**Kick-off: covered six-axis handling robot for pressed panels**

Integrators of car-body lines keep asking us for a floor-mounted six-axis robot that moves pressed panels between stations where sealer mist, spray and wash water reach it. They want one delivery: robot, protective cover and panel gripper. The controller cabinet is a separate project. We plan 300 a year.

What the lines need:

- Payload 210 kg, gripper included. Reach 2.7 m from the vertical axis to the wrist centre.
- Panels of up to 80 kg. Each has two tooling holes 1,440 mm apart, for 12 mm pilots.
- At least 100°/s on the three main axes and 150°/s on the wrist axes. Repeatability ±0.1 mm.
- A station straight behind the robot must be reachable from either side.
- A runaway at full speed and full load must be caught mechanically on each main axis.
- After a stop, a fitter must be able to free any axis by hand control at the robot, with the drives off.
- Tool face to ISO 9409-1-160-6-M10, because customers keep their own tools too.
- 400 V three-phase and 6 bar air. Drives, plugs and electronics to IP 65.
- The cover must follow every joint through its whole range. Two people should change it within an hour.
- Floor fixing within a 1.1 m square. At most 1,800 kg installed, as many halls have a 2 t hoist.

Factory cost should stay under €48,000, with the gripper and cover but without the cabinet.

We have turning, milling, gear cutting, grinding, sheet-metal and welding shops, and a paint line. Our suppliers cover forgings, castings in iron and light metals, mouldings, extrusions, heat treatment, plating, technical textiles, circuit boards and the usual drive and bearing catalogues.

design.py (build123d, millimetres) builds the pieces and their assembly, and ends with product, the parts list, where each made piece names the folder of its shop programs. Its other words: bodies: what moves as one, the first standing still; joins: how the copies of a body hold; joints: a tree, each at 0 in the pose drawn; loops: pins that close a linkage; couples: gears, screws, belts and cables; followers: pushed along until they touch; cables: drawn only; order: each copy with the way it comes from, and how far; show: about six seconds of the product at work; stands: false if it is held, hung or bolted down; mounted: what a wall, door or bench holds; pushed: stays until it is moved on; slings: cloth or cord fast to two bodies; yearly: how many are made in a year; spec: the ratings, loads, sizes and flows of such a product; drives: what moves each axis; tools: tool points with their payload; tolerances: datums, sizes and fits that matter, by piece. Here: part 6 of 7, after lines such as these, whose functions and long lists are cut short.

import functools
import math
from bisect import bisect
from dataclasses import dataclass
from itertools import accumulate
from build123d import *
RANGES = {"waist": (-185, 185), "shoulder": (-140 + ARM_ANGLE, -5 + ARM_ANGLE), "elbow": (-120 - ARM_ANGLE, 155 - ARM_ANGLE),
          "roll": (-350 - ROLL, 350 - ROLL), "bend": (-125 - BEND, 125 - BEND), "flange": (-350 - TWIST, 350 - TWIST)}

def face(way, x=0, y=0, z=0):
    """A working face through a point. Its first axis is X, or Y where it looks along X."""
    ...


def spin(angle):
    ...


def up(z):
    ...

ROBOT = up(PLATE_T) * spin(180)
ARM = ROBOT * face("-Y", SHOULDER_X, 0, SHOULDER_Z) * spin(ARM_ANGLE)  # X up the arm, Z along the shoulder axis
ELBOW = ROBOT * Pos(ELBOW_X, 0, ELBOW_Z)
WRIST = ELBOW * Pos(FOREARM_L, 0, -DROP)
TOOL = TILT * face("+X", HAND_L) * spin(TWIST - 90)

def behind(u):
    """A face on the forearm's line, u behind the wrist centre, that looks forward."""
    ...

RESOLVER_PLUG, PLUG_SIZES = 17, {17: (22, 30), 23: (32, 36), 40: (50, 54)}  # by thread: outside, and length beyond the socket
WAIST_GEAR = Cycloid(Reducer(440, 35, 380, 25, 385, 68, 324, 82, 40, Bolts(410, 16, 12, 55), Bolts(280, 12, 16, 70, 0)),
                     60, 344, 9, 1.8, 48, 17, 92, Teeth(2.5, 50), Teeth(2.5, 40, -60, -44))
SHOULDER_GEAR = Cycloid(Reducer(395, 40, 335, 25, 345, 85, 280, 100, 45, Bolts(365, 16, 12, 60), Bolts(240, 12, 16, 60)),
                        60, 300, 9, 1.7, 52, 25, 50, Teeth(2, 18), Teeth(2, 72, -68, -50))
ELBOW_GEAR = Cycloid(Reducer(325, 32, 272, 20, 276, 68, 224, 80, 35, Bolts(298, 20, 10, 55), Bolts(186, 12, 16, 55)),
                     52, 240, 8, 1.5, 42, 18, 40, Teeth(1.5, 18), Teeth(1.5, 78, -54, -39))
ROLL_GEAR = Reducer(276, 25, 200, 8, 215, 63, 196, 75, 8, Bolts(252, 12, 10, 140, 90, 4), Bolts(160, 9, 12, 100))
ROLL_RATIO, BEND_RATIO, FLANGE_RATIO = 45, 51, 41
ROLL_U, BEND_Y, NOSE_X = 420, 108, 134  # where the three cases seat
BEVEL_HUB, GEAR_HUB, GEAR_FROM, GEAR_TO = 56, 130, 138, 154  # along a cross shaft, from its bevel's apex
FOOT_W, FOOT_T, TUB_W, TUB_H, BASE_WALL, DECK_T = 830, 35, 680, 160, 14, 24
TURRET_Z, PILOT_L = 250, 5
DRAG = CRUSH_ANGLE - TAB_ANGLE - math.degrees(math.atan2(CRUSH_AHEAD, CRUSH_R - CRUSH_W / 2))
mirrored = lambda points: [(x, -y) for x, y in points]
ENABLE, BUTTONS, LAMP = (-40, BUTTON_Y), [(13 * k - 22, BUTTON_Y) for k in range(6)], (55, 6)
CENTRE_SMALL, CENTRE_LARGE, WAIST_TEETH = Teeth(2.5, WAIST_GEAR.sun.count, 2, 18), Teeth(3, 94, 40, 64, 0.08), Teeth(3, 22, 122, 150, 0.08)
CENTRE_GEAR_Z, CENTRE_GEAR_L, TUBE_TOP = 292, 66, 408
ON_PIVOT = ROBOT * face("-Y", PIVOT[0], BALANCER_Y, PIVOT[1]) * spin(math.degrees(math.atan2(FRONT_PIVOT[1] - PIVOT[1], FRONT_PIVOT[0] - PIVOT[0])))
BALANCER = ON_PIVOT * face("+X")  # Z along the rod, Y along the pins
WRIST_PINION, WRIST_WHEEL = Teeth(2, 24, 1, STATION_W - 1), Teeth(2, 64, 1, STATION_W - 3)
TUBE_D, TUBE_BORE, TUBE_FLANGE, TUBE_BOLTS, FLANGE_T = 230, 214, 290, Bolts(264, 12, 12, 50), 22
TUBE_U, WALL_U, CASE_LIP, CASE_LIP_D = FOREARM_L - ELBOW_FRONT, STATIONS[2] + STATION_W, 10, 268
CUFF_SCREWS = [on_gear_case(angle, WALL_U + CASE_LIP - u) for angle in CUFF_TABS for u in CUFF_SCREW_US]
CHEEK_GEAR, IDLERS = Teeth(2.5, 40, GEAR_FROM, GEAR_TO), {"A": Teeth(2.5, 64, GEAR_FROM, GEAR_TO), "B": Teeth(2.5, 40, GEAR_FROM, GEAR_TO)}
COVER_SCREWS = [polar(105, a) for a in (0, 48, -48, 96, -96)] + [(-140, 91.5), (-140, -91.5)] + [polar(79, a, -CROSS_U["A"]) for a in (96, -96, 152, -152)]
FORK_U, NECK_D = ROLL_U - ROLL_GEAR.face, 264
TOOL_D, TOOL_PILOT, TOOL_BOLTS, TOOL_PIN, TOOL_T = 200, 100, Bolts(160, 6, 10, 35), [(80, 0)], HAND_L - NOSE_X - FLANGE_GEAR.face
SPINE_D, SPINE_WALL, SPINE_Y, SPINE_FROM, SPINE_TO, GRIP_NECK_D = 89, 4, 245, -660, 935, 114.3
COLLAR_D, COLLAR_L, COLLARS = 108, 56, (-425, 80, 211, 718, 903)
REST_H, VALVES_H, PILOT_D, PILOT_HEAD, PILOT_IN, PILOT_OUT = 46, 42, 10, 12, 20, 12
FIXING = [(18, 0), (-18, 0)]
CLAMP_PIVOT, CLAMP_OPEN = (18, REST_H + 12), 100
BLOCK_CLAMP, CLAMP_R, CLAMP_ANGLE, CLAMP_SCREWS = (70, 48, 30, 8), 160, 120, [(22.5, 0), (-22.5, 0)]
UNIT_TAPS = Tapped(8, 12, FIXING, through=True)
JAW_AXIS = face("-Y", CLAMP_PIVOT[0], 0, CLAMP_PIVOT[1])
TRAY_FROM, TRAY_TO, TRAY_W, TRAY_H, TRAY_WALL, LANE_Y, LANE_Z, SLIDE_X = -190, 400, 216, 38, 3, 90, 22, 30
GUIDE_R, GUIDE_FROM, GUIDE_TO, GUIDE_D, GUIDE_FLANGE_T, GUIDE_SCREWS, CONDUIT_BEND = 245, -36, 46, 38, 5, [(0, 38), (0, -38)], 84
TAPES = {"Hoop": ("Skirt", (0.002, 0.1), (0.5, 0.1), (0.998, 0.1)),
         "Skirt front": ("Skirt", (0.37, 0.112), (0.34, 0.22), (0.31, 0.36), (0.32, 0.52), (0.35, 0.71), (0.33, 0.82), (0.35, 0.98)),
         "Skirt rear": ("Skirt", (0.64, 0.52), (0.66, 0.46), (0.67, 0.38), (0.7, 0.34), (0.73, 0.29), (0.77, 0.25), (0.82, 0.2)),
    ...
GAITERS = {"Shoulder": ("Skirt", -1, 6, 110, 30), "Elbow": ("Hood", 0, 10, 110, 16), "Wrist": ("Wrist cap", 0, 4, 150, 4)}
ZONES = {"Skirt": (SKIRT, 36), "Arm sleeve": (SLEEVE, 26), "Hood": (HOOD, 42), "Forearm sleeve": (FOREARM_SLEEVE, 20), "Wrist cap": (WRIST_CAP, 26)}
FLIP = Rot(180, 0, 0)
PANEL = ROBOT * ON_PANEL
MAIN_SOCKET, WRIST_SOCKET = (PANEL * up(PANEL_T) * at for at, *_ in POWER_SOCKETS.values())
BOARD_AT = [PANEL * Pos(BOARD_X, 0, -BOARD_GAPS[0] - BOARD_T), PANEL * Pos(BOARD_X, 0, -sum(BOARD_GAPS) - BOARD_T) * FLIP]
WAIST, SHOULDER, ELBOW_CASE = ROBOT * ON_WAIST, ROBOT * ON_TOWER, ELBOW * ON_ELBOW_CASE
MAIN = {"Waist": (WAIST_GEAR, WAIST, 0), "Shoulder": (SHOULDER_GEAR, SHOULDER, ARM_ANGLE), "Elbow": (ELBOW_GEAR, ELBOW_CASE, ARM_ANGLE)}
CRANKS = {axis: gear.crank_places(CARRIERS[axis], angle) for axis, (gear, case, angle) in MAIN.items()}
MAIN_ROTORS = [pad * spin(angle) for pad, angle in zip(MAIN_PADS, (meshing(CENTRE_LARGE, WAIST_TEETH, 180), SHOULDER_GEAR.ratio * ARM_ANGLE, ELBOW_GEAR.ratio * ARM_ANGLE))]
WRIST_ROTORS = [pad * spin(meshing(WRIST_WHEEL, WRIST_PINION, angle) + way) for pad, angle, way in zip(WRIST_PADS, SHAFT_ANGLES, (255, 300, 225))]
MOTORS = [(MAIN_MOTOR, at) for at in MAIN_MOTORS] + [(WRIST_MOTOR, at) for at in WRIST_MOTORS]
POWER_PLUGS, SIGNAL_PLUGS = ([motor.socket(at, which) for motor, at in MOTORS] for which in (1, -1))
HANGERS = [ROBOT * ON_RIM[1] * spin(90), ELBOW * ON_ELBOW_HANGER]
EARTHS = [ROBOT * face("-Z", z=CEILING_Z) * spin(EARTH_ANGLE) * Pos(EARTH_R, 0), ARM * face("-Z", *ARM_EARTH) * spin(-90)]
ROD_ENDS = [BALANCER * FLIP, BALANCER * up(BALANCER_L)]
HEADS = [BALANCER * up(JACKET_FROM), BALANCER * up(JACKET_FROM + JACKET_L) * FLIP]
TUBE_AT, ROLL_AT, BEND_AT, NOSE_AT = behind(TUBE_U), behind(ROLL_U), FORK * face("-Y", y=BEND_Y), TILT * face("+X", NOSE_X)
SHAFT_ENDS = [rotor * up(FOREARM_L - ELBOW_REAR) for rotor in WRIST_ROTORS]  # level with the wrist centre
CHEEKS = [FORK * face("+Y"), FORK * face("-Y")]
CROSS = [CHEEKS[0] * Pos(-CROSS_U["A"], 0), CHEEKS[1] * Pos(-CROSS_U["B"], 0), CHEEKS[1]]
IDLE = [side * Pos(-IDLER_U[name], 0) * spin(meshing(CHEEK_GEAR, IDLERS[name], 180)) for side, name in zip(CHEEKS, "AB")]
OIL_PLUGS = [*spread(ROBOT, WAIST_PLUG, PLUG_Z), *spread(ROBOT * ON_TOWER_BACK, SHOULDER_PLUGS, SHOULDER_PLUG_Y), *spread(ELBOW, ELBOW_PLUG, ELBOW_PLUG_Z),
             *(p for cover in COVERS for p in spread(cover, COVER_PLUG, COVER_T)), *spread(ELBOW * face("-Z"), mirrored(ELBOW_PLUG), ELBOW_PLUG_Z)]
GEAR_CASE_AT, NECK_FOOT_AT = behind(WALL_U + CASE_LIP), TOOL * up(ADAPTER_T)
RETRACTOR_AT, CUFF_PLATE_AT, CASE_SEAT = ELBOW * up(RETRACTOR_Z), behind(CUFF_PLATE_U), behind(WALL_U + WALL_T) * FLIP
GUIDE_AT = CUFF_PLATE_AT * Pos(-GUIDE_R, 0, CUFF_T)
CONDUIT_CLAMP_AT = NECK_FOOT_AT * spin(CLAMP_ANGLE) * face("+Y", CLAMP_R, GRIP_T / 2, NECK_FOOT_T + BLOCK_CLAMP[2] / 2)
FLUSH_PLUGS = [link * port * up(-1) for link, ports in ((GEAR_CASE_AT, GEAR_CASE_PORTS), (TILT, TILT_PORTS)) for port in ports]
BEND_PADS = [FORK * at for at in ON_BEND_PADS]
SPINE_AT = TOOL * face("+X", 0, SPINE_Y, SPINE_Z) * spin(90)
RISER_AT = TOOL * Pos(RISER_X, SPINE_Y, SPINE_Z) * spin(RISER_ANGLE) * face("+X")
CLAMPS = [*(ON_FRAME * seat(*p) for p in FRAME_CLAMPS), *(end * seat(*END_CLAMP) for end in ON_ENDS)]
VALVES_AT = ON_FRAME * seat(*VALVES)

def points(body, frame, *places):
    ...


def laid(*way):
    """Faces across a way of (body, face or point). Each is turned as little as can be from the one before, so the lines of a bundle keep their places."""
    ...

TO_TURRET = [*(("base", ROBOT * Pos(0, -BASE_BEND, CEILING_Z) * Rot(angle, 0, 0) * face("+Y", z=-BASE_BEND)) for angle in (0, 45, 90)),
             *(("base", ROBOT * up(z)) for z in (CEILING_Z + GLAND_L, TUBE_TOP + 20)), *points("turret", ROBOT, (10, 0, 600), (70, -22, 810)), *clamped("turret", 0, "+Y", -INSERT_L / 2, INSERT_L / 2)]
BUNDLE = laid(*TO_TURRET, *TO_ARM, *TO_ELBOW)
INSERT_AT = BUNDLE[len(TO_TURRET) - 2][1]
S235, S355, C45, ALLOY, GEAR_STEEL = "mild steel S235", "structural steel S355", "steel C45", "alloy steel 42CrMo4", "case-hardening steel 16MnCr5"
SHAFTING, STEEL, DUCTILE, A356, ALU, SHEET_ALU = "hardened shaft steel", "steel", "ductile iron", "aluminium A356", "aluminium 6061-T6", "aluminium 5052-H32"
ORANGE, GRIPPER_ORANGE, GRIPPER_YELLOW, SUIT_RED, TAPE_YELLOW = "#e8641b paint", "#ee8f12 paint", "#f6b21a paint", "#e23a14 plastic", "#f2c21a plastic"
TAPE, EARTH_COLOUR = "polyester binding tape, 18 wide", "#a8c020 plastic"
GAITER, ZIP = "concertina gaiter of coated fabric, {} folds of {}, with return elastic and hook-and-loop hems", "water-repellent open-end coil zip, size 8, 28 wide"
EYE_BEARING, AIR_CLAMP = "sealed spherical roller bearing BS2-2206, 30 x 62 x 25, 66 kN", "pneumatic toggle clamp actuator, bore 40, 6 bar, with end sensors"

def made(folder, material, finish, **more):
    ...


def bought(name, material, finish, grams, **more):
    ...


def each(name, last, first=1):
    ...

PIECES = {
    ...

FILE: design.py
    "Neck": made("neck", S235, GRIPPER_ORANGE),
    "Outrigger": made("outrigger", S235, GRIPPER_ORANGE),
    "Clamp lug": made("clamp_lug", S235, GRIPPER_ORANGE),
    "Frame plate": made("frame_plate", S235, GRIPPER_ORANGE),
    "Spine": made("spine", S235, GRIPPER_ORANGE),
    "Riser": made("riser", S235, GRIPPER_ORANGE),
    "Brace": made("brace", S235, GRIPPER_YELLOW),
    "Cross bar": made("cross_bar", S235, GRIPPER_YELLOW),
    "End plate": made("end_plate", S235, GRIPPER_ORANGE),
    "Saddle": made("saddle", S235, GRIPPER_ORANGE),
    "Post": made("post", S235, GRIPPER_YELLOW),
    "Collar": made("collar", ALU, GRIPPER_ORANGE),
    "Guide vane": made("guide_vane", "stainless steel 304", "stainless steel"),
    "Collar bolt": {"bought": "ISO4017 M8x12"},
    "Vane bolt": {"bought": "ISO4017 M8x25"},
    "Vane nut": {"bought": "ISO4032 M8"},
    "Spine plug": bought("ribbed end plug for tube dia. 89 x 4", "LDPE", "#0c7a5a plastic", 43),
    "Riser plug": bought("ribbed end plug for tube dia. 48 x 3", "LDPE", "#0c7a5a plastic", 14),
    "Locator": made("locator", ALU, "blue anodised"),
    "Locator screw": {"bought": "ISO4762 M8x30"},
    "Rest pad": made("rest_pad", ALU, "aluminium"),
    "Pad screw": {"bought": "ISO4762 M8x45"},
    "Round pilot": bought("locating pin, head 12 with a cone nose, shank 10 x 20, hardened and ground", STEEL, "bright steel", 19),
    "Flat-sided pilot": bought("flat-sided locating pin, head 12 with a cone nose, shank 10 x 20, hardened and ground", STEEL, "bright steel", 17),
    "Edge rest": made("edge_rest", ALU, GRIPPER_YELLOW),
    "Rest screw": {"bought": "ISO4762 M8x35"},
    "Clamp body": bought(AIR_CLAMP, "aluminium", "#8c8f92 paint", 860, threads=UNIT_TAPS.listed(face("-Z"))),
    "Clamp jaw": bought(AIR_CLAMP, STEEL, "bright steel", 320),
    "Valve terminal": bought("valve terminal, 5 solenoid valves 5/2, 24 V 1 W, with 10 sensor inputs", "aluminium", "#7d7a72 paint", 1500, threads=UNIT_TAPS.listed(face("-Z"))),
    "Unit screw": {"bought": "ISO4762 M8x20"},
    "Retractor": bought("spring retractor for a 28 mm conduit, 0.8 m pay-out, 40 to 120 N", "aluminium", "black anodised", 4200),
    "Retractor screw": {"bought": "ISO7380 M8x20"},
    "Cuff plate": made("cuff_plate", SHEET_ALU, "black anodised"),
    "Cuff plate screw": {"bought": "ISO4762 M8x20"},
    "Conduit guide": bought("sliding guide for a 28 mm conduit, with a trumpet mouth and a flange", "polyamide", "black plastic", 60),
    "Guide screw": {"bought": "ISO7380 M6x12"},
    "Conduit clamp": bought("heavy block clamp DIN 3015-2 for 28 mm, polyamide, with a steel cover plate", "polyamide", "black plastic", 200),
    "Conduit clamp screw": {"bought": "ISO4762 M10x65"},
    "Skirt near panel": made("skirt_near_panel", "fabric", SUIT_RED),
    "Skirt far panel": made("skirt_far_panel", "fabric", SUIT_RED),
    "Hoop near tape": bought(TAPE, "fabric", TAPE_YELLOW, 32),
    "Hoop far tape": bought(TAPE, "fabric", TAPE_YELLOW, 32),
    "Skirt front near tape": bought(TAPE, "fabric", TAPE_YELLOW, 10.0),
    "Skirt rear near tape": bought(TAPE, "fabric", TAPE_YELLOW, 7.4),
    "Balancer near tape": bought(TAPE, "fabric", TAPE_YELLOW, 3.9),
    "Motor cap near tape": bought(TAPE, "fabric", TAPE_YELLOW, 4.2),
    "Arm sleeve near panel": made("arm_sleeve_near_panel", "fabric", SUIT_RED),
    "Arm sleeve far panel": made("arm_sleeve_far_panel", "fabric", SUIT_RED),
    "Sleeve front near tape": bought(TAPE, "fabric", TAPE_YELLOW, 5.6),
    "Sleeve front far tape": bought(TAPE, "fabric", TAPE_YELLOW, 5.6),
    "Sleeve rear near tape": bought(TAPE, "fabric", TAPE_YELLOW, 5.5),
    "Sleeve rear far tape": bought(TAPE, "fabric", TAPE_YELLOW, 5.5),
    "Hood near panel": made("hood_near_panel", "fabric", SUIT_RED),
    "Hood far panel": made("hood_far_panel", "fabric", SUIT_RED),
    "Hood hem near tape": bought(TAPE, "fabric", TAPE_YELLOW, 6.7),
    "Hood hem far tape": bought(TAPE, "fabric", TAPE_YELLOW, 6.7),
    "Hood front near tape": bought(TAPE, "fabric", TAPE_YELLOW, 5.8),
    "Hood crown near tape": bought(TAPE, "fabric", TAPE_YELLOW, 18),
    "Hood crown far tape": bought(TAPE, "fabric", TAPE_YELLOW, 17),
    "Forearm sleeve near panel": made("forearm_sleeve_near_panel", "fabric", SUIT_RED),
    "Forearm sleeve far panel": made("forearm_sleeve_far_panel", "fabric", SUIT_RED),
    "Forearm near tape": bought(TAPE, "fabric", TAPE_YELLOW, 3.3),
    "Wrist cap lower panel": made("wrist_cap_lower_panel", "fabric", SUIT_RED),
    "Wrist cap upper panel": made("wrist_cap_upper_panel", "fabric", SUIT_RED),
    "Wrist near tape": bought(TAPE, "fabric", TAPE_YELLOW, 4.1),
    "Shoulder gaiter": bought(GAITER.format(6, 110), "fabric", SUIT_RED, 850),
    "Elbow gaiter": bought(GAITER.format(10, 110), "fabric", SUIT_RED, 1250),
    "Wrist gaiter": bought(GAITER.format(4, 150), "fabric", SUIT_RED, 340),
    "Skirt zip": bought(ZIP, "fabric", SUIT_RED, 45),
    "Arm sleeve zip": bought(ZIP, "fabric", SUIT_RED, 18),
    "Hood zip": bought(ZIP, "fabric", SUIT_RED, 60),
    "Forearm sleeve zip": bought(ZIP, "fabric", SUIT_RED, 8),
    "Hoop tie": bought("braided polyester cord, 2.5 thick", "fabric", "black fabric", 0.24),
    "Tack patch": bought("webbing patch, 16 across", "fabric", "#2c6a58 fabric", 0.25),
    "Arm strap": bought("hook-and-loop webbing, 38 wide", "fabric", "black fabric", 39),
    "Cuff band": bought("elastic hook-and-loop webbing, 20 wide", "fabric", "black fabric", 29),
    "Swivel band": bought("elastic webbing, 20 wide", "fabric", "black fabric", 24),
    "Nose band": bought("elastic webbing, 15 wide", "fabric", "black fabric", 12),
}
BODIES = {
    "base": ["Floor plate-1", "Base-1", "Foot pin-1", "Diamond pin-1", *each("Foot washer", 8), *each("Foot bolt", 8), *each("Jacking screw", 4), "Connector panel-1",
        *each("Panel screw", 4), "Motor socket-1", "Wrist motor socket-1", *each("Socket screw", 8), *each("Signal socket", 2), "Air inlet-1", *each("Button boot", 7),
        "Button guard-1", *each("Guard screw", 2), "Light pipe-1", "Breather-1", "Sole cord-1", "Base gland-1", "Earth lug-1", "Earth washer-1", "Earth screw-1",
        "Brake release board-1", "Measurement board-1", *each("Short standoff", 4), *each("Long standoff", 4), *each("Board screw", 4), "Waist carrier-1",
        *each("Waist carrier screw", 12), "Cable tube-1", "Tube O-ring-1", *each("Tube screw", 6), "Tube grommet-1", *each("Centre bearing inner ring", 2), "Centre spacer-1", "Tube circlip-1", *each("Crush tube", 2),
        *each("Crush tube bolt", 2), "Drain O-ring-1", "Drain barb-1", "Drain valve-1", *each("Plug ring", 9, 8)],
    "drag ring": ["Drag ring-1"],
    "turret": ["Harness clamp-1", "Harness insert-1", "Waist pin housing-1", *each("Waist main bearing", 2), "Waist output seal-1", "Waist O-ring-1", *each("Waist case screw", 16),
        "Shoulder pin housing-1", *each("Shoulder main bearing", 2), "Shoulder output seal-1", "Shoulder O-ring-1", *each("Shoulder case screw", 16), "Turret-1",
        "Tube seal-1", "Hoop-1", *each("Hoop stay", 4), *each("Stay bolt", 8), *each("Stop buffer", 2), *each("Stop pin", 2), *each("Main motor housing", 2),
        *each("Main motor stator", 2), *each("Main motor brake", 2), *each("Main motor resolver", 2), *each("Main motor O-ring", 2), *each("Main motor screw", 8),
        *each("Main motor plug", 2), *each("Resolver plug", 2), *each("Plug ring", 3), *each("Oil plug", 3), "Balancer bracket-1", *each("Bracket pin", 2),
        *each("Bracket screw", 10), "Eye bearing inner ring-1", "Balancer pin-1", "Pin spacer-1", "Pin washer-1", "Pin screw-1", "Skirt near panel-1", "Skirt far panel-1",
        "Hoop near tape-1", "Hoop far tape-1", "Skirt front near tape-1", "Skirt rear near tape-1", "Balancer near tape-1", "Motor cap near tape-1", *each("Hoop tie", 8),
        *each("Tack patch", 8), "Waist stop pin-1", "Stop buffer-5", "Skirt zip-1", "Shoulder gaiter-1"],
    "arm": ["Earth lug-2", "Earth washer-2", "Earth screw-2", "Shoulder carrier-1", *each("Shoulder carrier screw", 12), "Elbow carrier-1", *each("Elbow carrier screw", 12),
        "Lower arm-1", *each("Window grommet", 2), "Stop buffer-3", "Stop buffer-4", *each("Stop pin", 5, 3), "Eye bearing inner ring-2", "Balancer pin-2", "Pin spacer-2",
        "Pin washer-2", "Pin screw-2", "Arm sleeve near panel-1", "Arm sleeve far panel-1", "Sleeve front near tape-1", "Sleeve front far tape-1", "Sleeve rear near tape-1",
        "Sleeve rear far tape-1", "Arm strap-1", "Elbow gaiter-1", "Arm sleeve zip-1"],
    "waist crank 1": ["Waist crank-1"],
    "waist crank 2": ["Waist crank-2"],
    "waist crank 3": ["Waist crank-3"],
    "waist disc 1": ["Waist cycloid disc-1"],
    "waist disc 2": ["Waist cycloid disc-2"],
    "shoulder crank 1": ["Shoulder crank-1"],
    "shoulder crank 2": ["Shoulder crank-2"],
    "shoulder crank 3": ["Shoulder crank-3"],
    "shoulder disc 1": ["Shoulder cycloid disc-1"],
    "shoulder disc 2": ["Shoulder cycloid disc-2"],
    "fore": ["Elbow pin housing-1", *each("Elbow main bearing", 2), "Elbow output seal-1", "Elbow O-ring-1", *each("Elbow case screw", 20), "Hatch plug-1", "Elbow housing-1",
        "Elbow seal-1", "Support bearing outer ring-1", "Support snap ring-1", "Elbow stop pin-1", "Main motor housing-3", "Main motor stator-3", "Main motor brake-3", "Main motor resolver-3", "Main motor O-ring-3",
        *each("Main motor screw", 12, 9), *each("Wrist motor housing", 3), *each("Wrist motor stator", 3), *each("Wrist motor brake", 3), *each("Wrist motor resolver", 3),
        *each("Wrist motor O-ring", 3), *each("Wrist motor screw", 12), "Main motor plug-3", *each("Motor plug", 3), *each("Resolver plug", 6, 3), "Plug ring-4", "Oil plug-4",
        "Forearm tube-1", *each("Forearm screw", 12), *each("Drive shaft seal", 3), "Sealing cap-1", *each("Drive shaft bearing outer ring", 3), *each("Drive shaft bearing circlip", 3), "Gear case-1",
        *each("Gear case screw", 9), "Roll reducer case-1", "Inner shaft bearing outer ring-1", "Hood near panel-1", "Hood far panel-1", "Hood hem near tape-1",
        "Hood hem far tape-1", "Hood front near tape-1", "Hood crown near tape-1", "Hood crown far tape-1", "Forearm sleeve near panel-1", "Forearm sleeve far panel-1",
        "Forearm near tape-1", "Cuff band-1", "Plug ring-7", "Oil plug-7", *each("Flush plug", 2), "Forearm pin-1", "Elbow harness clamp-1", "Retractor-1",
        *each("Forearm washer", 12), *each("Gear case washer", 9), "Cuff plate-1", *each("Cuff plate screw", 4),
        *each("Retractor screw", 4), "Conduit guide-1", *each("Guide screw", 2), "Hood zip-1", "Forearm sleeve zip-1"],
    "elbow crank 1": ["Elbow crank-1"],
    "elbow crank 2": ["Elbow crank-2"],
    "elbow crank 3": ["Elbow crank-3"],
    "elbow disc 1": ["Elbow cycloid disc-1"],
    "elbow disc 2": ["Elbow cycloid disc-2"],
    "centre gear": ["Centre gear-1", *each("Centre bearing outer ring", 2)],
    "waist rotor": ["Main motor rotor-1", "Waist pinion-1", "Pinion set screw-1"],
    "shoulder rotor": ["Main motor rotor-2", "Shoulder pinion-1", "Pinion set screw-2"],
    "elbow rotor": ["Main motor rotor-3", "Elbow pinion-1", "Pinion set screw-3", "Support bearing inner ring-1"],
    "roll rotor": ["Wrist motor rotor-1", "Coupling hub-1", "Coupling hub-4", "Coupling spider-1", "Coupling set screw-1", "Coupling set screw-4", "Drive shaft-1", "Drive shaft bearing inner ring-1", "Wrist pinion-1",
        "Drive shaft spacer-1", *each("Spacer sleeve", 2), *each("Drive shaft key", 2), "Drive shaft washer-1", "Drive shaft screw-1"],
    "bend rotor": ["Wrist motor rotor-2", "Coupling hub-2", "Coupling hub-5", "Coupling spider-2", "Coupling set screw-2", "Coupling set screw-5", "Drive shaft-2", "Drive shaft bearing inner ring-2", "Wrist pinion-2",
        "Drive shaft spacer-2", "Spacer sleeve-3", "Spacer sleeve-4", "Drive shaft key-3", "Drive shaft key-4", "Drive shaft washer-2", "Drive shaft screw-2"],
    "flange rotor": ["Wrist motor rotor-3", "Coupling hub-3", "Coupling hub-6", "Coupling spider-3", "Coupling set screw-3", "Coupling set screw-6", "Drive shaft-3", "Drive shaft bearing inner ring-3",
        "Wrist pinion-3", "Drive shaft spacer-3", "Spacer sleeve-5", "Spacer sleeve-6", "Drive shaft key-5", "Drive shaft key-6", "Drive shaft washer-3", "Drive shaft screw-3"],
    "fork": ["Plug ring-5", "Plug ring-6", "Oil plug-5", "Oil plug-6", "Roll reducer carrier-1", "Bend reducer case-1", *each("Roll carrier screw", 9), "Fork-1",
        "Swivel ring-1", *each("Swivel screw", 6), "Middle bearing outer ring-1", *each("Cross bearing outer ring", 4), *each("Bearing cartridge", 2),
        *each("Cartridge screw", 8), *each("Idler pin", 2), *each("Idler bearing inner ring", 2), *each("Gear washer", 9, 5), *each("Gear screw", 9, 5),
        *each("Bend case screw", 12), "Trunnion bearing outer ring-1", "Trunnion seal-1", *each("Cheek cover", 2), *each("Cover screw", 22), "Wrist cap lower panel-1",
        "Wrist cap upper panel-1", "Wrist near tape-1", "Swivel band-1", "Nose bearing outer ring-1", "Nose bearing circlip-1", "Web cap-1", *each("Bend pad", 2), *each("Bend pad screw", 4),
        "Wrist gaiter-1"],
    "balancer": ["Balancer jacket-1", "Balancer liner-1", "Balancer rear head-1", "Balancer gland-1", *each("Jacket O-ring", 2), *each("Liner O-ring", 2), "Rod seal-1",
        "Valve seal-1", *each("Port seal", 2), "Filling valve-1", "Balancer eye-1", "Eye bearing outer ring-1", "Grease nipple-1", "Lock nut-1", "Gas gauge-1", "Burst plug-1", "Rod wiper-1", "Rod guide ring-1"],
    "balancer rod": ["Balancer piston-1", "Piston seal-1", "Rod O-ring-1", "Piston rod-1", "Balancer eye-2", "Eye bearing outer ring-2", "Grease nipple-2", "Lock nut-2", "Piston guide ring-1"],
    "roll input": ["Roll wheel-1", "Roll reducer input-1"],
    "middle shaft": ["Bend wheel-1", "Middle shaft-1", "Middle bearing inner ring-1", *each("Needle bearing", 2), "Bend driving bevel-1", "Large bevel shim-1", "Wrist key-7", "Wrist key-8"],
    "inner shaft": ["Flange wheel-1", "Inner shaft-1", "Flange driving bevel-1", "Bevel shim-4", "Wrist key-9", "Wrist key-10", "Inner shaft bearing inner ring-1",
        *each("Inner shaft circlip", 2), "Nose bearing inner ring-1", "Nose shim-1", "Nose circlip-1", "Inner shaft shim-1"],
    "tilt": ["Bend reducer carrier-1", "Flange reducer case-1", "Cross bearing outer ring-5", "Cross bearing outer ring-6", *each("Bend carrier screw", 6), "Tilt housing-1",
        "Trunnion-1", *each("Trunnion screw", 6), "Trunnion bearing inner ring-1", *each("Flange case screw", 12), "Nose band-1", "Flush plug-3", "Flush plug-4"],
    "bend input": ["Bend reducer input-1", "Cheek gear-4", "Gear washer-4", "Gear screw-4"],
    "hand": ["Flange reducer carrier-1", "Tool flange-1", *each("Tool flange screw", 12), *each("Tool pin", 2), "Adapter-1", *each("Adapter screw", 6), "Neck foot-1",
        "Neck-1", "Frame plate-1", "Spine-1", "Riser-1", "Brace-1", "Cross bar-1", *each("End plate", 2), *each("Saddle", 4), *each("Post", 2), *each("Collar", 5),
        "Guide vane-1", *each("Collar bolt", 4), "Vane bolt-1", "Vane nut-1", *each("Spine plug", 2), "Riser plug-1", *each("Locator", 13), *each("Locator screw", 26),
        *each("Rest pad", 3), *each("Pad screw", 6), *each("Edge rest", 2), *each("Rest screw", 4), *each("Clamp body", 5), "Valve terminal-1", *each("Unit screw", 12),
        "Outrigger-1", "Round pilot-1", "Flat-sided pilot-1", "Clamp lug-1", "Conduit clamp-1", *each("Conduit clamp screw", 2)],
    "flange input": ["Flange reducer input-1", "Flange driven bevel-2", "Bevel shim-5", "Wrist key-11"],
    "cross shaft A": ["Bend driven bevel-1", "Bevel shim-1", "Cross shaft-1", *each("Wrist key", 2), *each("Cross bearing inner ring", 2), "Bearing spacer-1", "Cheek gear-1", "Gear washer-1",
        "Gear screw-1"],
    "trunnion shaft": ["Flange driving bevel-2", "Bevel shim-3", "Cross shaft-3", "Wrist key-5", "Wrist key-6", "Cross bearing inner ring-5", "Cross bearing inner ring-6", "Bearing spacer-3",
        "Cheek gear-3", "Gear washer-3", "Gear screw-3"],
    "cross shaft B": ["Flange driven bevel-1", "Bevel shim-2", "Cross shaft-2", "Wrist key-3", "Wrist key-4", "Cross bearing inner ring-3", "Cross bearing inner ring-4", "Bearing spacer-2",
        "Cheek gear-2", "Gear washer-2", "Gear screw-2"],
    "idler A": ["Large idler-1", "Idler bearing outer ring-1"],
    "idler B": ["Small idler-1", "Idler bearing outer ring-2"],
    "jaw 1": ["Clamp jaw-1"],
    "jaw 2": ["Clamp jaw-2"],
    "jaw 3": ["Clamp jaw-3"],
    "jaw 4": ["Clamp jaw-4"],
    "jaw 5": ["Clamp jaw-5"],
}


def named(*names):
    """Copies by name; a piece's name stands for all its copies."""
    copies = sorted((copy for body in BODIES.values() for copy in body), key=lambda copy: int(copy.rsplit("-", 1)[1]))
    return [copy for name in names for copy in ([name] if name in copies else [c for c in copies if c.rsplit("-", 1)[0] == name])]


def where(at):
    return [round(c, 3) for c in at.position]


def along(at):
    return [round(c, 6) for c in Plane(at).z_dir]


def join(how, firsts, seconds):
    """Joins copies in pairs; where the second list is shorter, each of its copies takes several."""
    firsts, seconds = (named(*names) if isinstance(names, list) else named(names) for names in (firsts, seconds))
    return [[copy, seconds[k * len(seconds) // len(firsts)], how] for k, copy in enumerate(firsts)]


def hinge(name, on, at, moves=None, **more):
    return {"name": name, "type": "hinge", "on": on, "moves": moves or name, "at": where(at), "axis": along(at), **more}


def couple(follows, drive, ratio, follower, driver, unit=False):
    return {"follows": follows, "drive": drive, "ratio": ratio, "between": [follower, driver], **({"unit": True} if unit else {})}


def put(at, travel, *names):
    return {"put": [name for name in names if name[0] == "@"] or named(*names), "from": along(at), "travel": travel}


def put_round(at, travel, name, points):
    """Screws round a neck are brought in from the side, one by one."""
    return [{"put": [f"{name}-{k}"], "path": [[*Plane(at).z_dir * travel], [*(at * Pos(x, y)).position - at.position]]} for k, (x, y) in enumerate(points, 1)]


def first(*names):
    return {"put": named(*names)}


def fitted(how, *names):
    return {"put": named(*names), "in_place": how}


def group(name, *steps):
    return {"group": name, "steps": list(steps)}


# Waist, shoulder, elbow and bend have stops just past their ranges; roll and flange are limited by the controller alone.
AXES = [("waist", "base", "turret", ROBOT * up(TURRET_Z)), ("shoulder", "turret", "arm", ARM * up(120) * FLIP), ("elbow", "arm", "fore", ELBOW_CASE * up(20) * FLIP),
        ("roll", "fore", "fork", ROLL_AT * up(30)), ("bend", "fork", "tilt", CHEEKS[0]), ("flange", "tilt", "hand", NOSE_AT * up(20))]
JOINTS = [hinge(name, on, at, moves, range=RANGES[name]) for name, on, moves, at in AXES]
COUPLES = []
for (axis, (gear, case, angle)), carrier, way in zip(MAIN.items(), ("base", "arm", "arm"), (1, -1, 1)):
    name = axis.lower()
    for k, crank in enumerate(CRANKS[axis], 1):
        JOINTS.append(hinge(f"{name} crank {k}", carrier, crank))
        COUPLES.append(couple(f"{name} crank {k}", f"{name} disc 1", -1, f"{axis} crank-{k}", f"{axis} cycloid disc-1", True))
    for k, (side, z) in enumerate(((1, gear.disc_t / 2), (-1, gear.stack - gear.disc_t / 2)), 1):
        JOINTS.append(hinge(f"{name} disc {k}", f"{name} crank 1", CRANKS[axis][0] * Pos(side * gear.throw, 0, z)))
        COUPLES.append(couple(f"{name} disc {k}", name, way * gear.pins, f"{axis} cycloid disc-{k}", f"{axis} {'pin housing' if way > 0 else 'carrier'}-1", True))
JOINTS += [
    hinge("drag ring", "base", ROBOT * up(TUB_H + 6), range=[-DRAG, DRAG]),
    hinge("centre gear", "base", ROBOT * up(CENTRE_GEAR_Z + CENTRE_GEAR_L / 2) * FLIP),
    *(hinge(f"{name} rotor", on, at) for name, on, at in zip(RANGES, ("turret", "turret", *["fore"] * 4), MAIN_ROTORS + WRIST_ROTORS)),
    hinge("roll input", "fore", ROLL_AT), hinge("middle shaft", "fore", behind(FORK_U)), hinge("inner shaft", "fore", behind(WALL_U)),
    hinge("bend input", "fork", CHEEKS[0] * up(BEND_Y)), hinge("flange input", "tilt", NOSE_AT),
    *(hinge(name, "fork", at * up(GEAR_HUB - 35)) for name, at in zip(("cross shaft A", "cross shaft B", "trunnion shaft"), CROSS)),
    *(hinge(f"idler {side}", "fork", at * up(GEAR_TO - 7)) for side, at in zip("AB", IDLE)),
    hinge("balancer", "turret", ON_PIVOT),
    {"name": "balancer stroke", "type": "slide", "on": "balancer", "moves": "balancer rod", "at": where(HEADS[1]), "axis": along(BALANCER), "range": [-3, 280]},
    *(hinge(f"jaw {k}", "hand", at * JAW_AXIS, range=[0, CLAMP_OPEN]) for k, at in enumerate(CLAMPS, 1))]
WAIST_SUN = WAIST_GEAR.pins * WAIST_GEAR.planet.count / WAIST_GEAR.sun.count
SPUR, STEP_A = -WRIST_WHEEL.count / WRIST_PINION.count, -CHEEK_GEAR.count / IDLERS["A"].count
COUPLES += [
    couple("centre gear", "waist crank 1", -WAIST_SUN / WAIST_GEAR.pins, "Centre gear-1", "Waist crank-1"),
    couple("waist rotor", "centre gear", -CENTRE_LARGE.count / WAIST_TEETH.count * (WAIST_SUN + 1) / WAIST_SUN, "Waist pinion-1", "Centre gear-1"),
    couple("shoulder rotor", "shoulder crank 1", -SHOULDER_GEAR.ratio / SHOULDER_GEAR.pins, "Shoulder pinion-1", "Shoulder crank-1"),
    couple("elbow rotor", "elbow crank 1", -ELBOW_GEAR.ratio / ELBOW_GEAR.pins, "Elbow pinion-1", "Elbow crank-1"),
    couple("roll input", "roll", ROLL_RATIO, "Roll reducer input-1", "Roll reducer carrier-1", True),
    couple("roll rotor", "roll input", SPUR, "Wrist pinion-1", "Roll wheel-1"),
    couple("bend input", "bend", BEND_RATIO, "Bend reducer input-1", "Bend reducer carrier-1", True),
    couple("idler A", "bend input", STEP_A, "Large idler-1", "Cheek gear-4"),
    couple("cross shaft A", "idler A", 1 / STEP_A, "Cheek gear-1", "Large idler-1"),
    couple("middle shaft", "cross shaft A", 1, "Bend driving bevel-1", "Bend driven bevel-1", True),
    couple("bend rotor", "middle shaft", SPUR, "Wrist pinion-2", "Bend wheel-1"),
    couple("flange input", "flange", FLANGE_RATIO, "Flange reducer input-1", "Flange reducer carrier-1", True),
    couple("trunnion shaft", "flange input", -1, "Flange driving bevel-2", "Flange driven bevel-2", True),
    couple("idler B", "trunnion shaft", -1, "Small idler-1", "Cheek gear-3"),
    couple("cross shaft B", "idler B", -1, "Cheek gear-2", "Small idler-1"),
    couple("inner shaft", "cross shaft B", 1, "Flange driving bevel-1", "Flange driven bevel-1", True),
    couple("flange rotor", "inner shaft", SPUR, "Wrist pinion-3", "Flange wheel-1")]
# Torques in N m and speeds in degrees a second, at the joint. The balancer brings the shoulder's worst holding torque down to 6000.
DRIVES = [{"joint": name, "by": [f"{size} motor stator-{k}", f"{size} motor rotor-{k}"], "rated": rated, "peak": peak, "speed": speed, "brake": True, **more}
          for name, size, k, rated, peak, speed, more in (
              ("waist", "Main", 1, 3900, 9800, 123, {}), ("shoulder", "Main", 2, 6800, 17000, 115, {}), ("elbow", "Main", 3, 4900, 12250, 112, {}),
              ("roll", "Wrist", 1, 1100, 2900, 179, {}), ("bend", "Wrist", 2, 1200, 3000, 172, {"with": "roll"}), ("flange", "Wrist", 3, 750, 1900, 219, {"with": "bend"}))]
DRIVES += [{"joint": f"jaw {k}", "by": [f"Clamp body-{k}", f"Clamp jaw-{k}"], "rated": 60, "peak": 120, "speed": 180} for k in range(1, len(CLAMPS) + 1)]

PANELS = {zone: [name for name in PIECES if name.startswith(zone) and name.endswith("panel")] for zone in ZONES}
SEAMS = [*PANELS.values(), *zip(PANELS["Hood"], PANELS["Forearm sleeve"]), *((f"{zone} zip", panel) for zone in ZONES for panel in PANELS[zone] if f"{zone} zip" in PIECES),
         *((f"{joint} gaiter", part) for joint, (zone, *_) in GAITERS.items() for part in (*PANELS[zone], *([f"{zone} zip", *PANELS["Arm sleeve"]] if joint != "Wrist" else ["Swivel band"])))]
TAPED = [(f"{run} {side} tape", PANELS[zone][k]) for run, (zone, *_) in TAPES.items() for k, side in enumerate(("near", "far")) if f"{run} {side} tape" in PIECES]
# The suit comes off in four sections: zips open skirt, sleeve and hood, and the gaiters part from them on their hook-and-loop hems.
JOINS = [
    *join("press", ["Foot pin", "Diamond pin"], "Floor plate"), *join("press", "Centre bearing outer ring", "Centre gear"),
    *join("press", "Tube seal", "Turret"), *join("weld", "Hoop stay", "Hoop"),
    *join("press", "Stop pin", [*["Turret"] * 2, *["Lower arm"] * 3]), *join("press", "Waist stop pin", "Turret"),
    *join("press", "Stop buffer", [*each("Stop pin", 4), "Waist stop pin"]),
    *join("press", "Bracket pin", "Turret"), *join("press", "Bracket pin", "Balancer bracket"),
    *join("press", ["Elbow seal", "Hatch plug", "Forearm pin", "Support bearing outer ring", "Elbow stop pin"], "Elbow housing"),
    *join("press", "Eye bearing outer ring", "Balancer eye"), *join("press", ["Round pilot", "Flat-sided pilot"], each("Rest pad", 3, 2)),
    *join("press", ["Tube grommet", "Base gland", "Harness insert"], ["Cable tube", "Base", "Harness clamp"]), *join("press", ["Button boot", "Light pipe"], "Connector panel"),
    *join("press", ["Main motor plug", "Motor plug", "Resolver plug"], ["Main motor housing", "Wrist motor housing"] * 2),
    *join("press", ["Drive shaft seal", "Sealing cap", "Drive shaft bearing outer ring", "Inner shaft bearing outer ring"], "Forearm tube"),
    *join("press", "Drive shaft bearing inner ring", "Drive shaft"), *join("press", ["Inner shaft bearing inner ring", "Nose bearing inner ring", "Flange wheel", "Flange driving bevel-1"], "Inner shaft"),
    *join("press", ["Middle bearing inner ring", "Needle bearing", "Bend wheel", "Bend driving bevel"], "Middle shaft"), *join("press", "Roll wheel", "Roll reducer input"),
    *join("press", ["Middle bearing outer ring", "Nose bearing outer ring", "Web cap", "Idler pin", "Trunnion bearing outer ring", "Trunnion seal"], "Fork"),
    *join("press", "Cheek gear", ["Cross shaft", "Bend reducer input"]),
    *join("press", ["Bend driven bevel", "Flange driven bevel-1", "Flange driving bevel-2"], "Cross shaft"), *join("press", "Flange driven bevel-2", "Flange reducer input"),
    *join("press", "Cross bearing outer ring", ["Bearing cartridge", "Trunnion"]), *join("press", "Cross bearing inner ring", "Cross shaft"),
    *join("press", "Idler bearing outer ring", ["Large idler", "Small idler"]), *join("press", "Trunnion bearing inner ring", "Trunnion"), *join("press", "Tool pin", "Adapter"),
    *join("weld", ["Neck foot", "Frame plate", "Outrigger", "Clamp lug"], "Neck"), *join("weld", "Clamp lug", "Neck foot"),
    *join("weld", ["Spine", "Outrigger", "Brace", "Cross bar"], "Frame plate"), *join("weld", ["Outrigger", "Riser", "End plate"], "Spine"),
    *join("weld", "Saddle", "Spine"), *join("weld", "Saddle", "End plate"), *join("weld", "Post", "End plate"), *join("press", "Spine plug", "Spine"), *join("press", "Riser plug", "Riser"),
    *([f"{a}-1", f"{b}-1", "sew"] for a, b in SEAMS + TAPED), *join("sew", "Hoop tie", PANELS["Skirt"]), *join("sew", "Tack patch", ["Hoop near tape", "Hoop far tape"]),
    *join("sew", "Arm strap", "Arm sleeve far panel"), *join("sew", PANELS["Forearm sleeve"], "Cuff band"),
    *join("sew", PANELS["Wrist cap"], "Nose band"), *join("tie", "Hoop tie", "Hoop"),
    *join("tie", ["Arm strap", "Cuff band", "Swivel band", "Nose band"], ["Lower arm", "Roll reducer case", "Swivel ring", "Flange reducer case"]),
]

SLINGS = [[f"{part}-1", *bodies] for parts, bodies in (([*PANELS["Skirt"], "Skirt zip", "Shoulder gaiter"], ("turret", "arm")), ([*PANELS["Hood"], "Hood zip", "Elbow gaiter"], ("arm", "fore")),
                                                       (PANELS["Wrist cap"], ("fork", "tilt"))) for part in parts]
UP, DOWN, NEAR, FAR, FORWARD, BACK = (ROBOT * face(way) for way in ("+Z", "-Z", "+Y", "-Y", "+X", "-X"))


def reducer(axis):
    return [f"{axis} {part}" for part in ("pin housing", "main bearing", "output seal", "carrier", "crank", "cycloid disc")]


def wrist_reducer(axis):
    return [f"{axis} reducer {part}" for part in ("case", "carrier", "input")]


def rings(name, k=0):
    return [f"{name} {ring} ring" + f"-{k}" * bool(k) for ring in ("outer", "inner")]


def motor(size, k):
    return first(*(f"{size} motor {part}-{k}" for part in ("housing", "stator", "brake", "resolver", "rotor")))


def main_motor_steps(k, axis):
    """The motor gets its pinion on the bench, and goes in with it."""
    at = MAIN_ROTORS[k - 1]
    return [group(f"main motor {k}", motor("Main", k), put(at, 70, f"Main motor O-ring-{k}"), put(at, 60, f"{axis} pinion"), put(at * face("+X"), 20, f"Pinion set screw-{k}")),
            put(at * FLIP, 320, f"@main motor {k}"), put(at * FLIP, 45, *each("Main motor screw", 4 * k, 4 * k - 3))]


def wrist_motor_steps(k):
    at = WRIST_ROTORS[k - 1]
    return [put(at * FLIP, 120, f"Coupling hub-{k + 3}"), put(at * face("+X"), 230, f"Coupling set screw-{k + 3}"),
            group(f"wrist motor {k}", motor("Wrist", k), put(at, 70, f"Wrist motor O-ring-{k}"), put(at, 40, f"Coupling hub-{k}"),
                  put(at * face("+X"), 15, f"Coupling set screw-{k}"), put(at, 20, f"Coupling spider-{k}")),
            put(at * FLIP, 80, f"@wrist motor {k}"), put(at * FLIP, 45, *each("Wrist motor screw", 4 * k, 4 * k - 3))]


def cross_group(k, housing, bevel):
    at = CROSS[k - 1]
    return group(f"cross {k}", first(f"Cross shaft-{k}"), put(at * FLIP, 40, f"Bevel shim-{k}"), put(at * face("+X"), 20, f"Wrist key-{2 * k - 1}"),
                 put(at * FLIP, 50, bevel), put(at, 110, *rings("Cross bearing", 2 * k - 1)),
                 put(at, 100, f"Bearing spacer-{k}"), put(at, 110, housing), put(at, 50, *rings("Cross bearing", 2 * k)), put(at * face("+X"), 20, f"Wrist key-{2 * k}"))


def drive_shaft_steps(k):
    at, sleeves = SHAFT_ENDS[k - 1], each("Spacer sleeve", 2 * k, 2 * k - 1)
    sleeves.insert(k - 1, f"Wrist pinion-{k}")
    steps = [put(at, 80, part) for part in sleeves[::-1]]
    steps.insert(3 - k, put(at * face("+X"), 10, f"Drive shaft key-{2 * k - 1}", f"Drive shaft key-{2 * k}"))
    return [put(BACK, 560, f"Drive shaft-{k}"), put(at, 80, f"Drive shaft spacer-{k}"), *steps]


def earth_steps(k):
    return [put(EARTHS[k - 1], 130, f"Earth {part}-{k}") for part in ("lug", "washer", "screw")]


# Screws in turning shafts and in the cable tube, set screws, hanger studs, and the bolts of stays, pins and collars go in with thread lock.
# Round the wrist's oil rooms, each joint face and the threads that open into them get anaerobic sealant; so does the connector panel.
ORDER = [
    first("Floor plate"), put(UP, 40, "Foot pin", "Diamond pin"),
    group("centre gear", first("Centre gear"), put(DOWN, 20, *rings("Centre bearing", 1)), put(UP, 70, "Centre spacer"), put(UP, 20, *rings("Centre bearing", 2))),
    group("hoop", first("Hoop"), put(DOWN, 40, "Hoop stay")),
    group("cable tube", first("Cable tube"), fitted("opened", "Tube O-ring")),
    group("base", first("Base"), put(UP, 60, "Jacking screw"), put(UP, 70, "Drag ring"), put(UP, 40, "Crush tube"), put(UP, 55, "Crush tube bolt"), put(UP, 20, "Drain O-ring"),
          put(DOWN, 130, "Plug ring-8"), put(DOWN, 145, "Drain barb"), put(BACK, 20, "Plug ring-9"), put(BACK, 60, "Drain valve"), put(DOWN, 180, "Base gland")),
    group("pedestal", first(*reducer("Waist")), put(DOWN, 260, "@cable tube"), put(DOWN, 35, "Tube screw"), put(UP, 130, "@centre gear"), put(UP, 60, "Tube circlip"), fitted("opened", "Waist O-ring"),
          put(UP, 200, "Turret"), put(DOWN, 70, "Waist case screw"), put(UP, 40, "Tube seal"), put(UP, 20, "Tube grommet"), put(HANGERS[0], 25, "Harness clamp"), put(INSERT_AT, 40, "Harness insert"),
          put(FAR, 40, "Balancer bracket"), put(FAR, 80, "Bracket screw"), put(FAR, 80, "Bracket pin"), put(DOWN, 300, "@hoop"), put(DOWN, 35, "Stay bolt"),
          put(DOWN, 85, "Waist stop pin"), put(DOWN, 50, "Stop buffer-5"), put(DOWN, 100, "@base"), put(DOWN, 80, "Waist carrier screw"), *earth_steps(1), put(DOWN, 15, "Sole cord")),
    put(UP, 80, "@pedestal"), put(UP, 20, "Foot washer"), put(UP, 80, "Foot bolt"),
    group("shoulder reducer", first(*reducer("Shoulder")), fitted("opened", "Shoulder O-ring")),
    put(FAR, 90, "@shoulder reducer"), put(FAR, 70, "Shoulder case screw"), put(FAR, 85, *each("Stop pin", 2)), put(FAR, 50, *each("Stop buffer", 2)),
    group("lower arm", first("Lower arm"), put(NEAR, 85, *each("Stop pin", 5, 3)), put(NEAR, 50, *each("Stop buffer", 4, 3)), fitted("opened", "Window grommet"), *earth_steps(2)),
    put(FAR, 100, "@lower arm"), put(FAR, 160, "Shoulder carrier screw"),
    group("elbow reducer", first(*reducer("Elbow")), fitted("opened", "Elbow O-ring")),
    group("elbow", first("Elbow housing"), put(FAR, 110, *rings("Support bearing")), put(FAR, 100, "Support snap ring"), put(FAR, 100, "Elbow seal"), put(FAR, 85, "Elbow stop pin"), put(FORWARD, 20, "Forearm pin"),
          put(DOWN, 50, "Plug ring-7"), put(DOWN, 60, "Oil plug-7"), put(FAR, 80, "@elbow reducer"), put(FAR, 70, "Elbow case screw")),
    put(NEAR, 100, "@elbow"), put(FAR, 130, "Elbow carrier screw"),

    group("shafts", first("Middle shaft"), put(BACK, 30, "Needle bearing-1"), put(FORWARD, 30, "Needle bearing-2"), put(FORWARD, 70, *rings("Middle bearing")),
          put(FORWARD, 40, "Large bevel shim"), put(NEAR, 20, "Wrist key-7", "Wrist key-8"), put(FORWARD, 50, "Bend driving bevel"), put(BACK, 360, "Inner shaft"),
          put(BACK, 45, "Inner shaft circlip-1"), put(FORWARD, 115, "Inner shaft circlip-2"), put(FORWARD, 115, "Bevel shim-4"),
          put(NEAR, 20, "Wrist key-9", "Wrist key-10"), put(FORWARD, 115, "Flange driving bevel-1")),
    group("trunnion", first("Trunnion"), put(CHEEKS[1], 30, *rings("Trunnion bearing"))),
    cross_group(1, "Bearing cartridge-1", "Bend driven bevel"), cross_group(2, "Bearing cartridge-2", "Flange driven bevel-1"), cross_group(3, "@trunnion", "Flange driving bevel-2"),
    group("flange reducer", first(*wrist_reducer("Flange")), put(TOOL * FLIP, 40, "Bevel shim-5"), put(NOSE_AT * face("+X"), 20, "Wrist key-11"), put(TOOL * FLIP, 50, "Flange driven bevel-2")),
    group("tilt", first("Tilt housing"), put(TOOL, 130, "@flange reducer"), put(TOOL, 45, "Flange case screw"), put(TOOL, 20, "Tool flange"), put(TOOL, 45, "Tool flange screw"),
          *(put(FLUSH_PLUGS[k - 1], 20, f"Flush plug-{k}") for k in (3, 4))),
    *(group(f"idler {k}", first(name), put(IDLE[k - 1], 20, *rings("Idler bearing", k))) for k, name in ((1, "Large idler"), (2, "Small idler"))),
    group("wrist", first("Fork"), put(CHEEKS[0], 70, "Idler pin-1"), put(CHEEKS[1], 70, "Idler pin-2"), put(CHEEKS[1], 90, "Trunnion seal"),
          put(BACK, 220, "@shafts"), *(put(FORWARD, 40, *part) for part in (rings("Nose bearing"), ["Nose bearing circlip"], ["Nose shim"], ["Nose circlip"])),
          *(put(at, 20, *part) for k, at in enumerate(BEND_PADS, 1) for part in ([f"Bend pad-{k}"], each("Bend pad screw", 2 * k, 2 * k - 1))),
          put(BACK, 30, "Swivel ring"), put(BACK, 45, "Swivel screw"), put(BACK, 200, *wrist_reducer("Roll")), put(BACK, 110, "Roll carrier screw"),
          put(BACK, 90, "Roll wheel"), put(BACK, 70, "Bend wheel"), put(BACK, 45, "Flange wheel"),
          # An anvil backs the inner shaft's nose through the open web while its rear bearing is pressed on; the cap then closes the web.
          put(BACK, 20, "Inner shaft shim"), put(BACK, 20, *rings("Inner shaft bearing")), put(FORWARD, 40, "Web cap"),
          put(CHEEKS[0], 150, "@cross 1"), put(CHEEKS[0], 60, *each("Cartridge screw", 4)), put(CHEEKS[1], 160, "@cross 2"), put(CHEEKS[1], 60, *each("Cartridge screw", 8, 5)),
          # The trunnion is screwed down first; the bend reducer's screws are tightened last, after the housing has been swung through its range and turns freely.
          put(FORWARD, 250, "@tilt"), put(CHEEKS[0], 120, *wrist_reducer("Bend")), put(CHEEKS[1], 160, "@cross 3"), put(CHEEKS[1], 120, "Trunnion screw"),
          put(CHEEKS[0], 140, "Bend carrier screw"), put(CHEEKS[0], 80, "Bend case screw"), *(put(CHEEKS[1], 65, *each(f"Gear {part}", 9, 7)) for part in ("washer", "screw")),
          put(CHEEKS[0], 45, "Cheek gear-1", "Cheek gear-4"), put(CHEEKS[1], 45, "Cheek gear-2", "Cheek gear-3"), put(CHEEKS[0], 40, "@idler 1"), put(CHEEKS[1], 40, "@idler 2"),
          *(put(CHEEKS[side], 30, *(f"Gear {part}-{k}" for k in shafts)) for side, shafts in enumerate(((1, 4, 5), (2, 3, 6))) for part in ("washer", "screw")),
          put(CHEEKS[0], 20, "Cheek cover-1"), put(CHEEKS[1], 20, "Cheek cover-2"),
          put(CHEEKS[0], 25, *each("Cover screw", len(COVER_SCREWS))), put(CHEEKS[1], 25, *each("Cover screw", 2 * len(COVER_SCREWS), len(COVER_SCREWS) + 1)), put(BACK, 130, "Gear case")),
    group("forearm", first("Forearm tube"), put(FORWARD, 30, "Drive shaft seal", "Sealing cap"), put(FORWARD, 25, *rings("Drive shaft bearing")),
          put(FORWARD, 15, "Drive shaft bearing circlip"), *(step for k in (1, 2, 3) for step in drive_shaft_steps(k)), put(FORWARD, 10, "Drive shaft washer"), put(FORWARD, 30, "Drive shaft screw"),
          put(FORWARD, 110, "@wrist"), *put_round(CASE_SEAT, 3, "Gear case washer", mirrored(ROLL_GEAR.case.points)),
          put(BACK, 620, "Gear case screw"), *(put(FLUSH_PLUGS[k - 1], 20, f"Flush plug-{k}") for k in (1, 2))),
    put(FORWARD, 350, "@forearm"), *put_round(TUBE_AT, 3, "Forearm washer", TUBE_BOLTS.points), *put_round(TUBE_AT, 60, "Forearm screw", TUBE_BOLTS.points),
    *(step for k, axis in enumerate(MAIN, 1) for step in main_motor_steps(k, axis)), *(step for k in (1, 2, 3) for step in wrist_motor_steps(k)),
    put(DOWN, 40, "Hatch plug"), put(DOWN, 25, "Elbow harness clamp"), put(UP, 30, "Retractor"), put(UP, 60, "Retractor screw"),
    group("guide", first("Cuff plate"), put(GUIDE_AT, 50, "Conduit guide"), put(GUIDE_AT, 60, "Guide screw")),
    put(FAR, 80, "@guide"), *(put(GEAR_CASE_AT * at, 30, f"Cuff plate screw-{k}") for k, at in enumerate(CUFF_SCREWS, 1)),
    group("piston", first("Piston rod"), fitted("opened", "Rod O-ring"), put(BALANCER * FLIP, 50, "Balancer piston"), fitted("opened", "Piston seal"), fitted("wound", "Piston guide ring")),
    group("rear head", first("Balancer rear head"), fitted("opened", "Jacket O-ring-1", "Liner O-ring-1"), put(BALANCER * FLIP, 10, "Valve seal", "Port seal"),
          put(BALANCER * FLIP, 15, "Filling valve", "Burst plug"), put(BALANCER * FLIP, 15, "Gas gauge")),
    group("gland", first("Balancer gland"), fitted("opened", "Jacket O-ring-2", "Liner O-ring-2", "Rod seal", "Rod wiper"), fitted("wound", "Rod guide ring")),
    *(group(f"rod end {k}", first(f"Balancer eye-{k}"), put(FAR, 40, *rings("Eye bearing", k)), put(at, 15, f"Grease nipple-{k}"), put(at * FLIP, 70, f"Lock nut-{k}")) for k, at in enumerate(ROD_ENDS, 1)),
    # The piston goes in from the rear, so that its seal never crosses the liner's gas port.
    group("balancer", first("Balancer jacket"), put(BALANCER, 70, "@gland"), put(BALANCER * FLIP, 415, "Balancer liner"), put(BALANCER * FLIP, 560, "@piston"), put(BALANCER * FLIP, 70, "@rear head"),
          put(ROD_ENDS[0], 55, "@rod end 1"), put(ROD_ENDS[1], 55, "@rod end 2")),
    put(FAR, 20, "Pin spacer"), put(FAR, 100, "@balancer"), put(FAR, 100, "Balancer pin"),
    put(NEAR, 15, "Pin washer"), put(NEAR, 35, "Pin screw"),
    group("panel", first("Connector panel"), put(PANEL, 30, "Motor socket", "Wrist motor socket", "Signal socket", "Air inlet", "Breather", "Button boot", "Light pipe"),
          put(PANEL, 15, "Button guard"), put(PANEL, 15, "Socket screw", "Guard screw"), put(PANEL * FLIP, 15, "Short standoff"),
          put(PANEL * FLIP, 15, "Brake release board"), put(PANEL * FLIP, 15, "Long standoff"), put(PANEL * FLIP, 15, "Measurement board"), put(PANEL * FLIP, 15, "Board screw")),
    put(PANEL, 70, "@panel"), put(PANEL, 20, "Panel screw"),
    *(put(at, 20, plug) for at, plug in zip(POWER_PLUGS + SIGNAL_PLUGS, named("Main motor plug", "Motor plug", "Resolver plug"))),
    *(put(at, 20, f"{part}-{k}") for k, at in enumerate(OIL_PLUGS[:6], 1) for part in ("Plug ring", "Oil plug")),
    fitted("tied", "Hoop tie", "Arm strap", "Cuff band", "Swivel band", "Nose band"), *(fitted("tied", f"{joint} gaiter") for joint in GAITERS),
    *(fitted("tied", part) for zone, pair in PANELS.items() for part in (*pair, f"{zone} zip") if part in PIECES),
    *(fitted("tied", tape) for tape, panel in TAPED), fitted("tied", "Tack patch"),
    group("frame", first("Spine"), *(put(SPINE_AT, SPINE_TO - x + 60, f"Collar-{k}") for k, x in enumerate(COLLARS, 1)), put(RISER_AT, 60, "Riser"), put(TOOL * face("-Y"), 50, "Outrigger"),
          put(TOOL * face("-Y"), 50, "Neck"), put(TOOL * FLIP, 30, "Neck foot"), put(TOOL, 30, "Clamp lug", "Frame plate", "End plate"), put(TOOL, 30, "Brace", "Cross bar", "Post"), put(TOOL * face("-Y"), 40, "Saddle")),
    group("adapter", first("Adapter"), put(TOOL * FLIP, 20, "Tool pin-1"), put(TOOL, 20, "Tool pin-2")),
    put(TOOL, 30, "@adapter"), put(TOOL, 40, "@frame"), *put_round(NECK_FOOT_AT, 70, "Adapter screw", TOOL_BOLTS.points),
    put(SPINE_AT, 30, "Spine plug-1"), put(SPINE_AT * FLIP, 30, "Spine plug-2"), put(RISER_AT, 30, "Riser plug"),
    put(TOOL, 30, "Guide vane", "Locator", "Rest pad", "Edge rest", "Valve terminal"), *(put(TOOL, 30, f"Clamp body-{k}", f"Clamp jaw-{k}") for k in range(1, len(CLAMPS) + 1)),
    group("vane bolt", first("Vane bolt"), put(TOOL * FLIP, 25, "Vane nut")), put(TOOL, 60, "@vane bolt"),
    put(TOOL, 60, "Collar bolt", "Locator screw", "Pad screw", "Rest screw"), put(TOOL, 30, "Round pilot", "Flat-sided pilot"),
    *(put(TOOL * FLIP, 25, f"Unit screw-{k}") for k in range(1, len(FIXING) * (len(CLAMPS) + 1) + 1)),
    put(CONDUIT_CLAMP_AT, 25, "Conduit clamp"), put(CONDUIT_CLAMP_AT, 75, "Conduit clamp screw")]


def run(d, finish, *way):
    """A cable through points (body, face): it crosses each face along its normal."""
    return {"d": d, "finish": finish, "through": [[body, where(at), along(at)] for body, at in way]}


def beside(way, lane):
    return [(body, at * Pos(*lane)) for body, at in way]


def harness(line, finish, start, reach, *end):
    """A line of the harness, which leaves it after so many of the bundle's points."""
    d, spread_out, tight = line
    *kept, last = beside(BUNDLE[:len(TO_TURRET)], spread_out) + beside(BUNDLE[len(TO_TURRET):reach], tight)
    return run(d, finish, ("base", start), *kept, *laid(last, *end))


# The waist's and the shoulder's cables pass the turret's clamp too, and turn back from there, so that no twist reaches their plugs.
MOTOR_WAYS = [("turret", ROBOT, (355, 40, 990), (340, 190, 970), (110, 245, 860), (-80, 310, 740)), ("turret", ROBOT, (380, 50, 955), (360, 195, 945), (90, 250, 895), (65, 285, 760)),
              ("fore", ELBOW, (-130, 65, -260), (-50, 255, -295)),
              ("fore", ELBOW, (-165, 80, -240), (-235, 205, -150), (-295, 210, -15)), ("fore", ELBOW, (-190, 100, -315), (-325, 35, -370)), ("fore", ELBOW, (-135, 120, -365), (-275, 140, -370))]


def motor_way(k, which):
    """From the bundle to motor k's power (1) or resolver (-1) plug."""
    (body, frame, *way), plug, size = MOTOR_WAYS[k], (POWER_PLUGS if which > 0 else SIGNAL_PLUGS)[k], MOTORS[k][0].plug if which > 0 else RESOLVER_PLUG
    return len(TO_TURRET if body == "turret" else BUNDLE), *points(body, frame * up(7 * which), *way), (body, plug * up(PLUG_SIZES[size][1]) * FLIP)


ON_LANE = RETRACTOR_AT * up(LANE_Z)
CONDUIT = laid(("fore", ON_LANE * face("-X", TRAY_TO, LANE_Y)), *(("fore", ON_LANE * Pos(SLIDE_X, 0) * spin(30 * k) * face("-X", y=LANE_Y)) for k in range(7)),
               ("fore", ON_LANE * face("+X", TRAY_TO, -LANE_Y)), *points("fore", ELBOW, (550, -105, 80), (640, -195, -15)),
               ("fore", GUIDE_AT * up(GUIDE_FROM)), ("fore", GUIDE_AT * up(GUIDE_FLANGE_T)), *points("fork", WRIST, (-160, -230, 15), (75, -175, 75), (185, -15, 110)),
               *points("hand", WRIST, (160, 120, 120)), *(("hand", CONDUIT_CLAMP_AT * face("-Y", 0, y, BLOCK_CLAMP[1] / 2)) for y in (BLOCK_CLAMP[2] / 2, -BLOCK_CLAMP[2] / 2)))


def to_gripper(side):
    """From the elbow's clamp through the conduit to the valve terminal."""
    return [*points("fore", ELBOW * up(side), (-90, 60, -235), (190, 165, -185), (380, 172, -20), (465, 120, 110)), *beside(CONDUIT, (0, side)),
            *points("hand", TOOL * Pos(0, side), (-140, 190, 185), (-320, 305, 270), (-335, 305, 350)), ("hand", VALVES_AT * face("+X", -67 - 0.8 * side, side - 31, VALVES_H / 2))]


# Two hoses and a sensor cable leave the valve terminal for each clamp, pass behind the plates, and come up under the clamp's cylinder.
HOSES = [[(-198, 425, 345), (-185, 365, 260), (-160, 220, 245), (-110, 0, 300), (-55, -220, 315), (-5, -345, 315)],
         [(-216, 425, 345), (-225, 365, 260), (-290, 200, 245), (-270, 70, 290), (-165, -20, 320), (-130, -150, 320)],
         [(-252, 440, 370), (-240, 475, 320), (-180, 465, 318)],
         [(-180, 420, 345), (-130, 365, 260), (100, 270, 240), (330, 200, 240), (450, 160, 275), (700, 130, 260), (870, 60, 290), (900, -70, 315)],
         [(-234, 425, 345), (-275, 365, 260), (-440, 190, 245), (-525, 40, 295), (-539, -70, 315)]]
OUTLETS, HOSE_LINES = (15, -3, -39, 33, -21), [(6, (3.5, -2)), (6, (-3.5, -2)), (4, (0, 3.5))]


def to_clamp(k):
    way = laid(("hand", VALVES_AT * face("+Y", OUTLETS[k], 50, VALVES_H / 2)), *points("hand", TOOL, *HOSES[k]), ("hand", CLAMPS[k] * Pos(-50, 0, 8)))
    return [run(d, "black rubber", *beside(way, lane)) for d, lane in HOSE_LINES]


def behind_socket(socket, x, y):
    return socket * Pos(x, y, -16) * FLIP


def brake_lead(k):
    x, end = BUTTONS[k][0], behind_socket((MAIN_SOCKET, WRIST_SOCKET)[k // 3], 12 * (k % 3) - 12, -11) * FLIP
    return run(3, "black rubber", *laid(("base", BOARD_AT[0] * Pos(x, -20.5, -7) * FLIP), ("base", BOARD_AT[0] * face("-X", x - 18, 3.5 * k - 17, -30)),
                                        *points("base", PANEL, (20, 3.5 * k - 22, -44)), *points("base", end, (0, 0, -30)), ("base", end)))
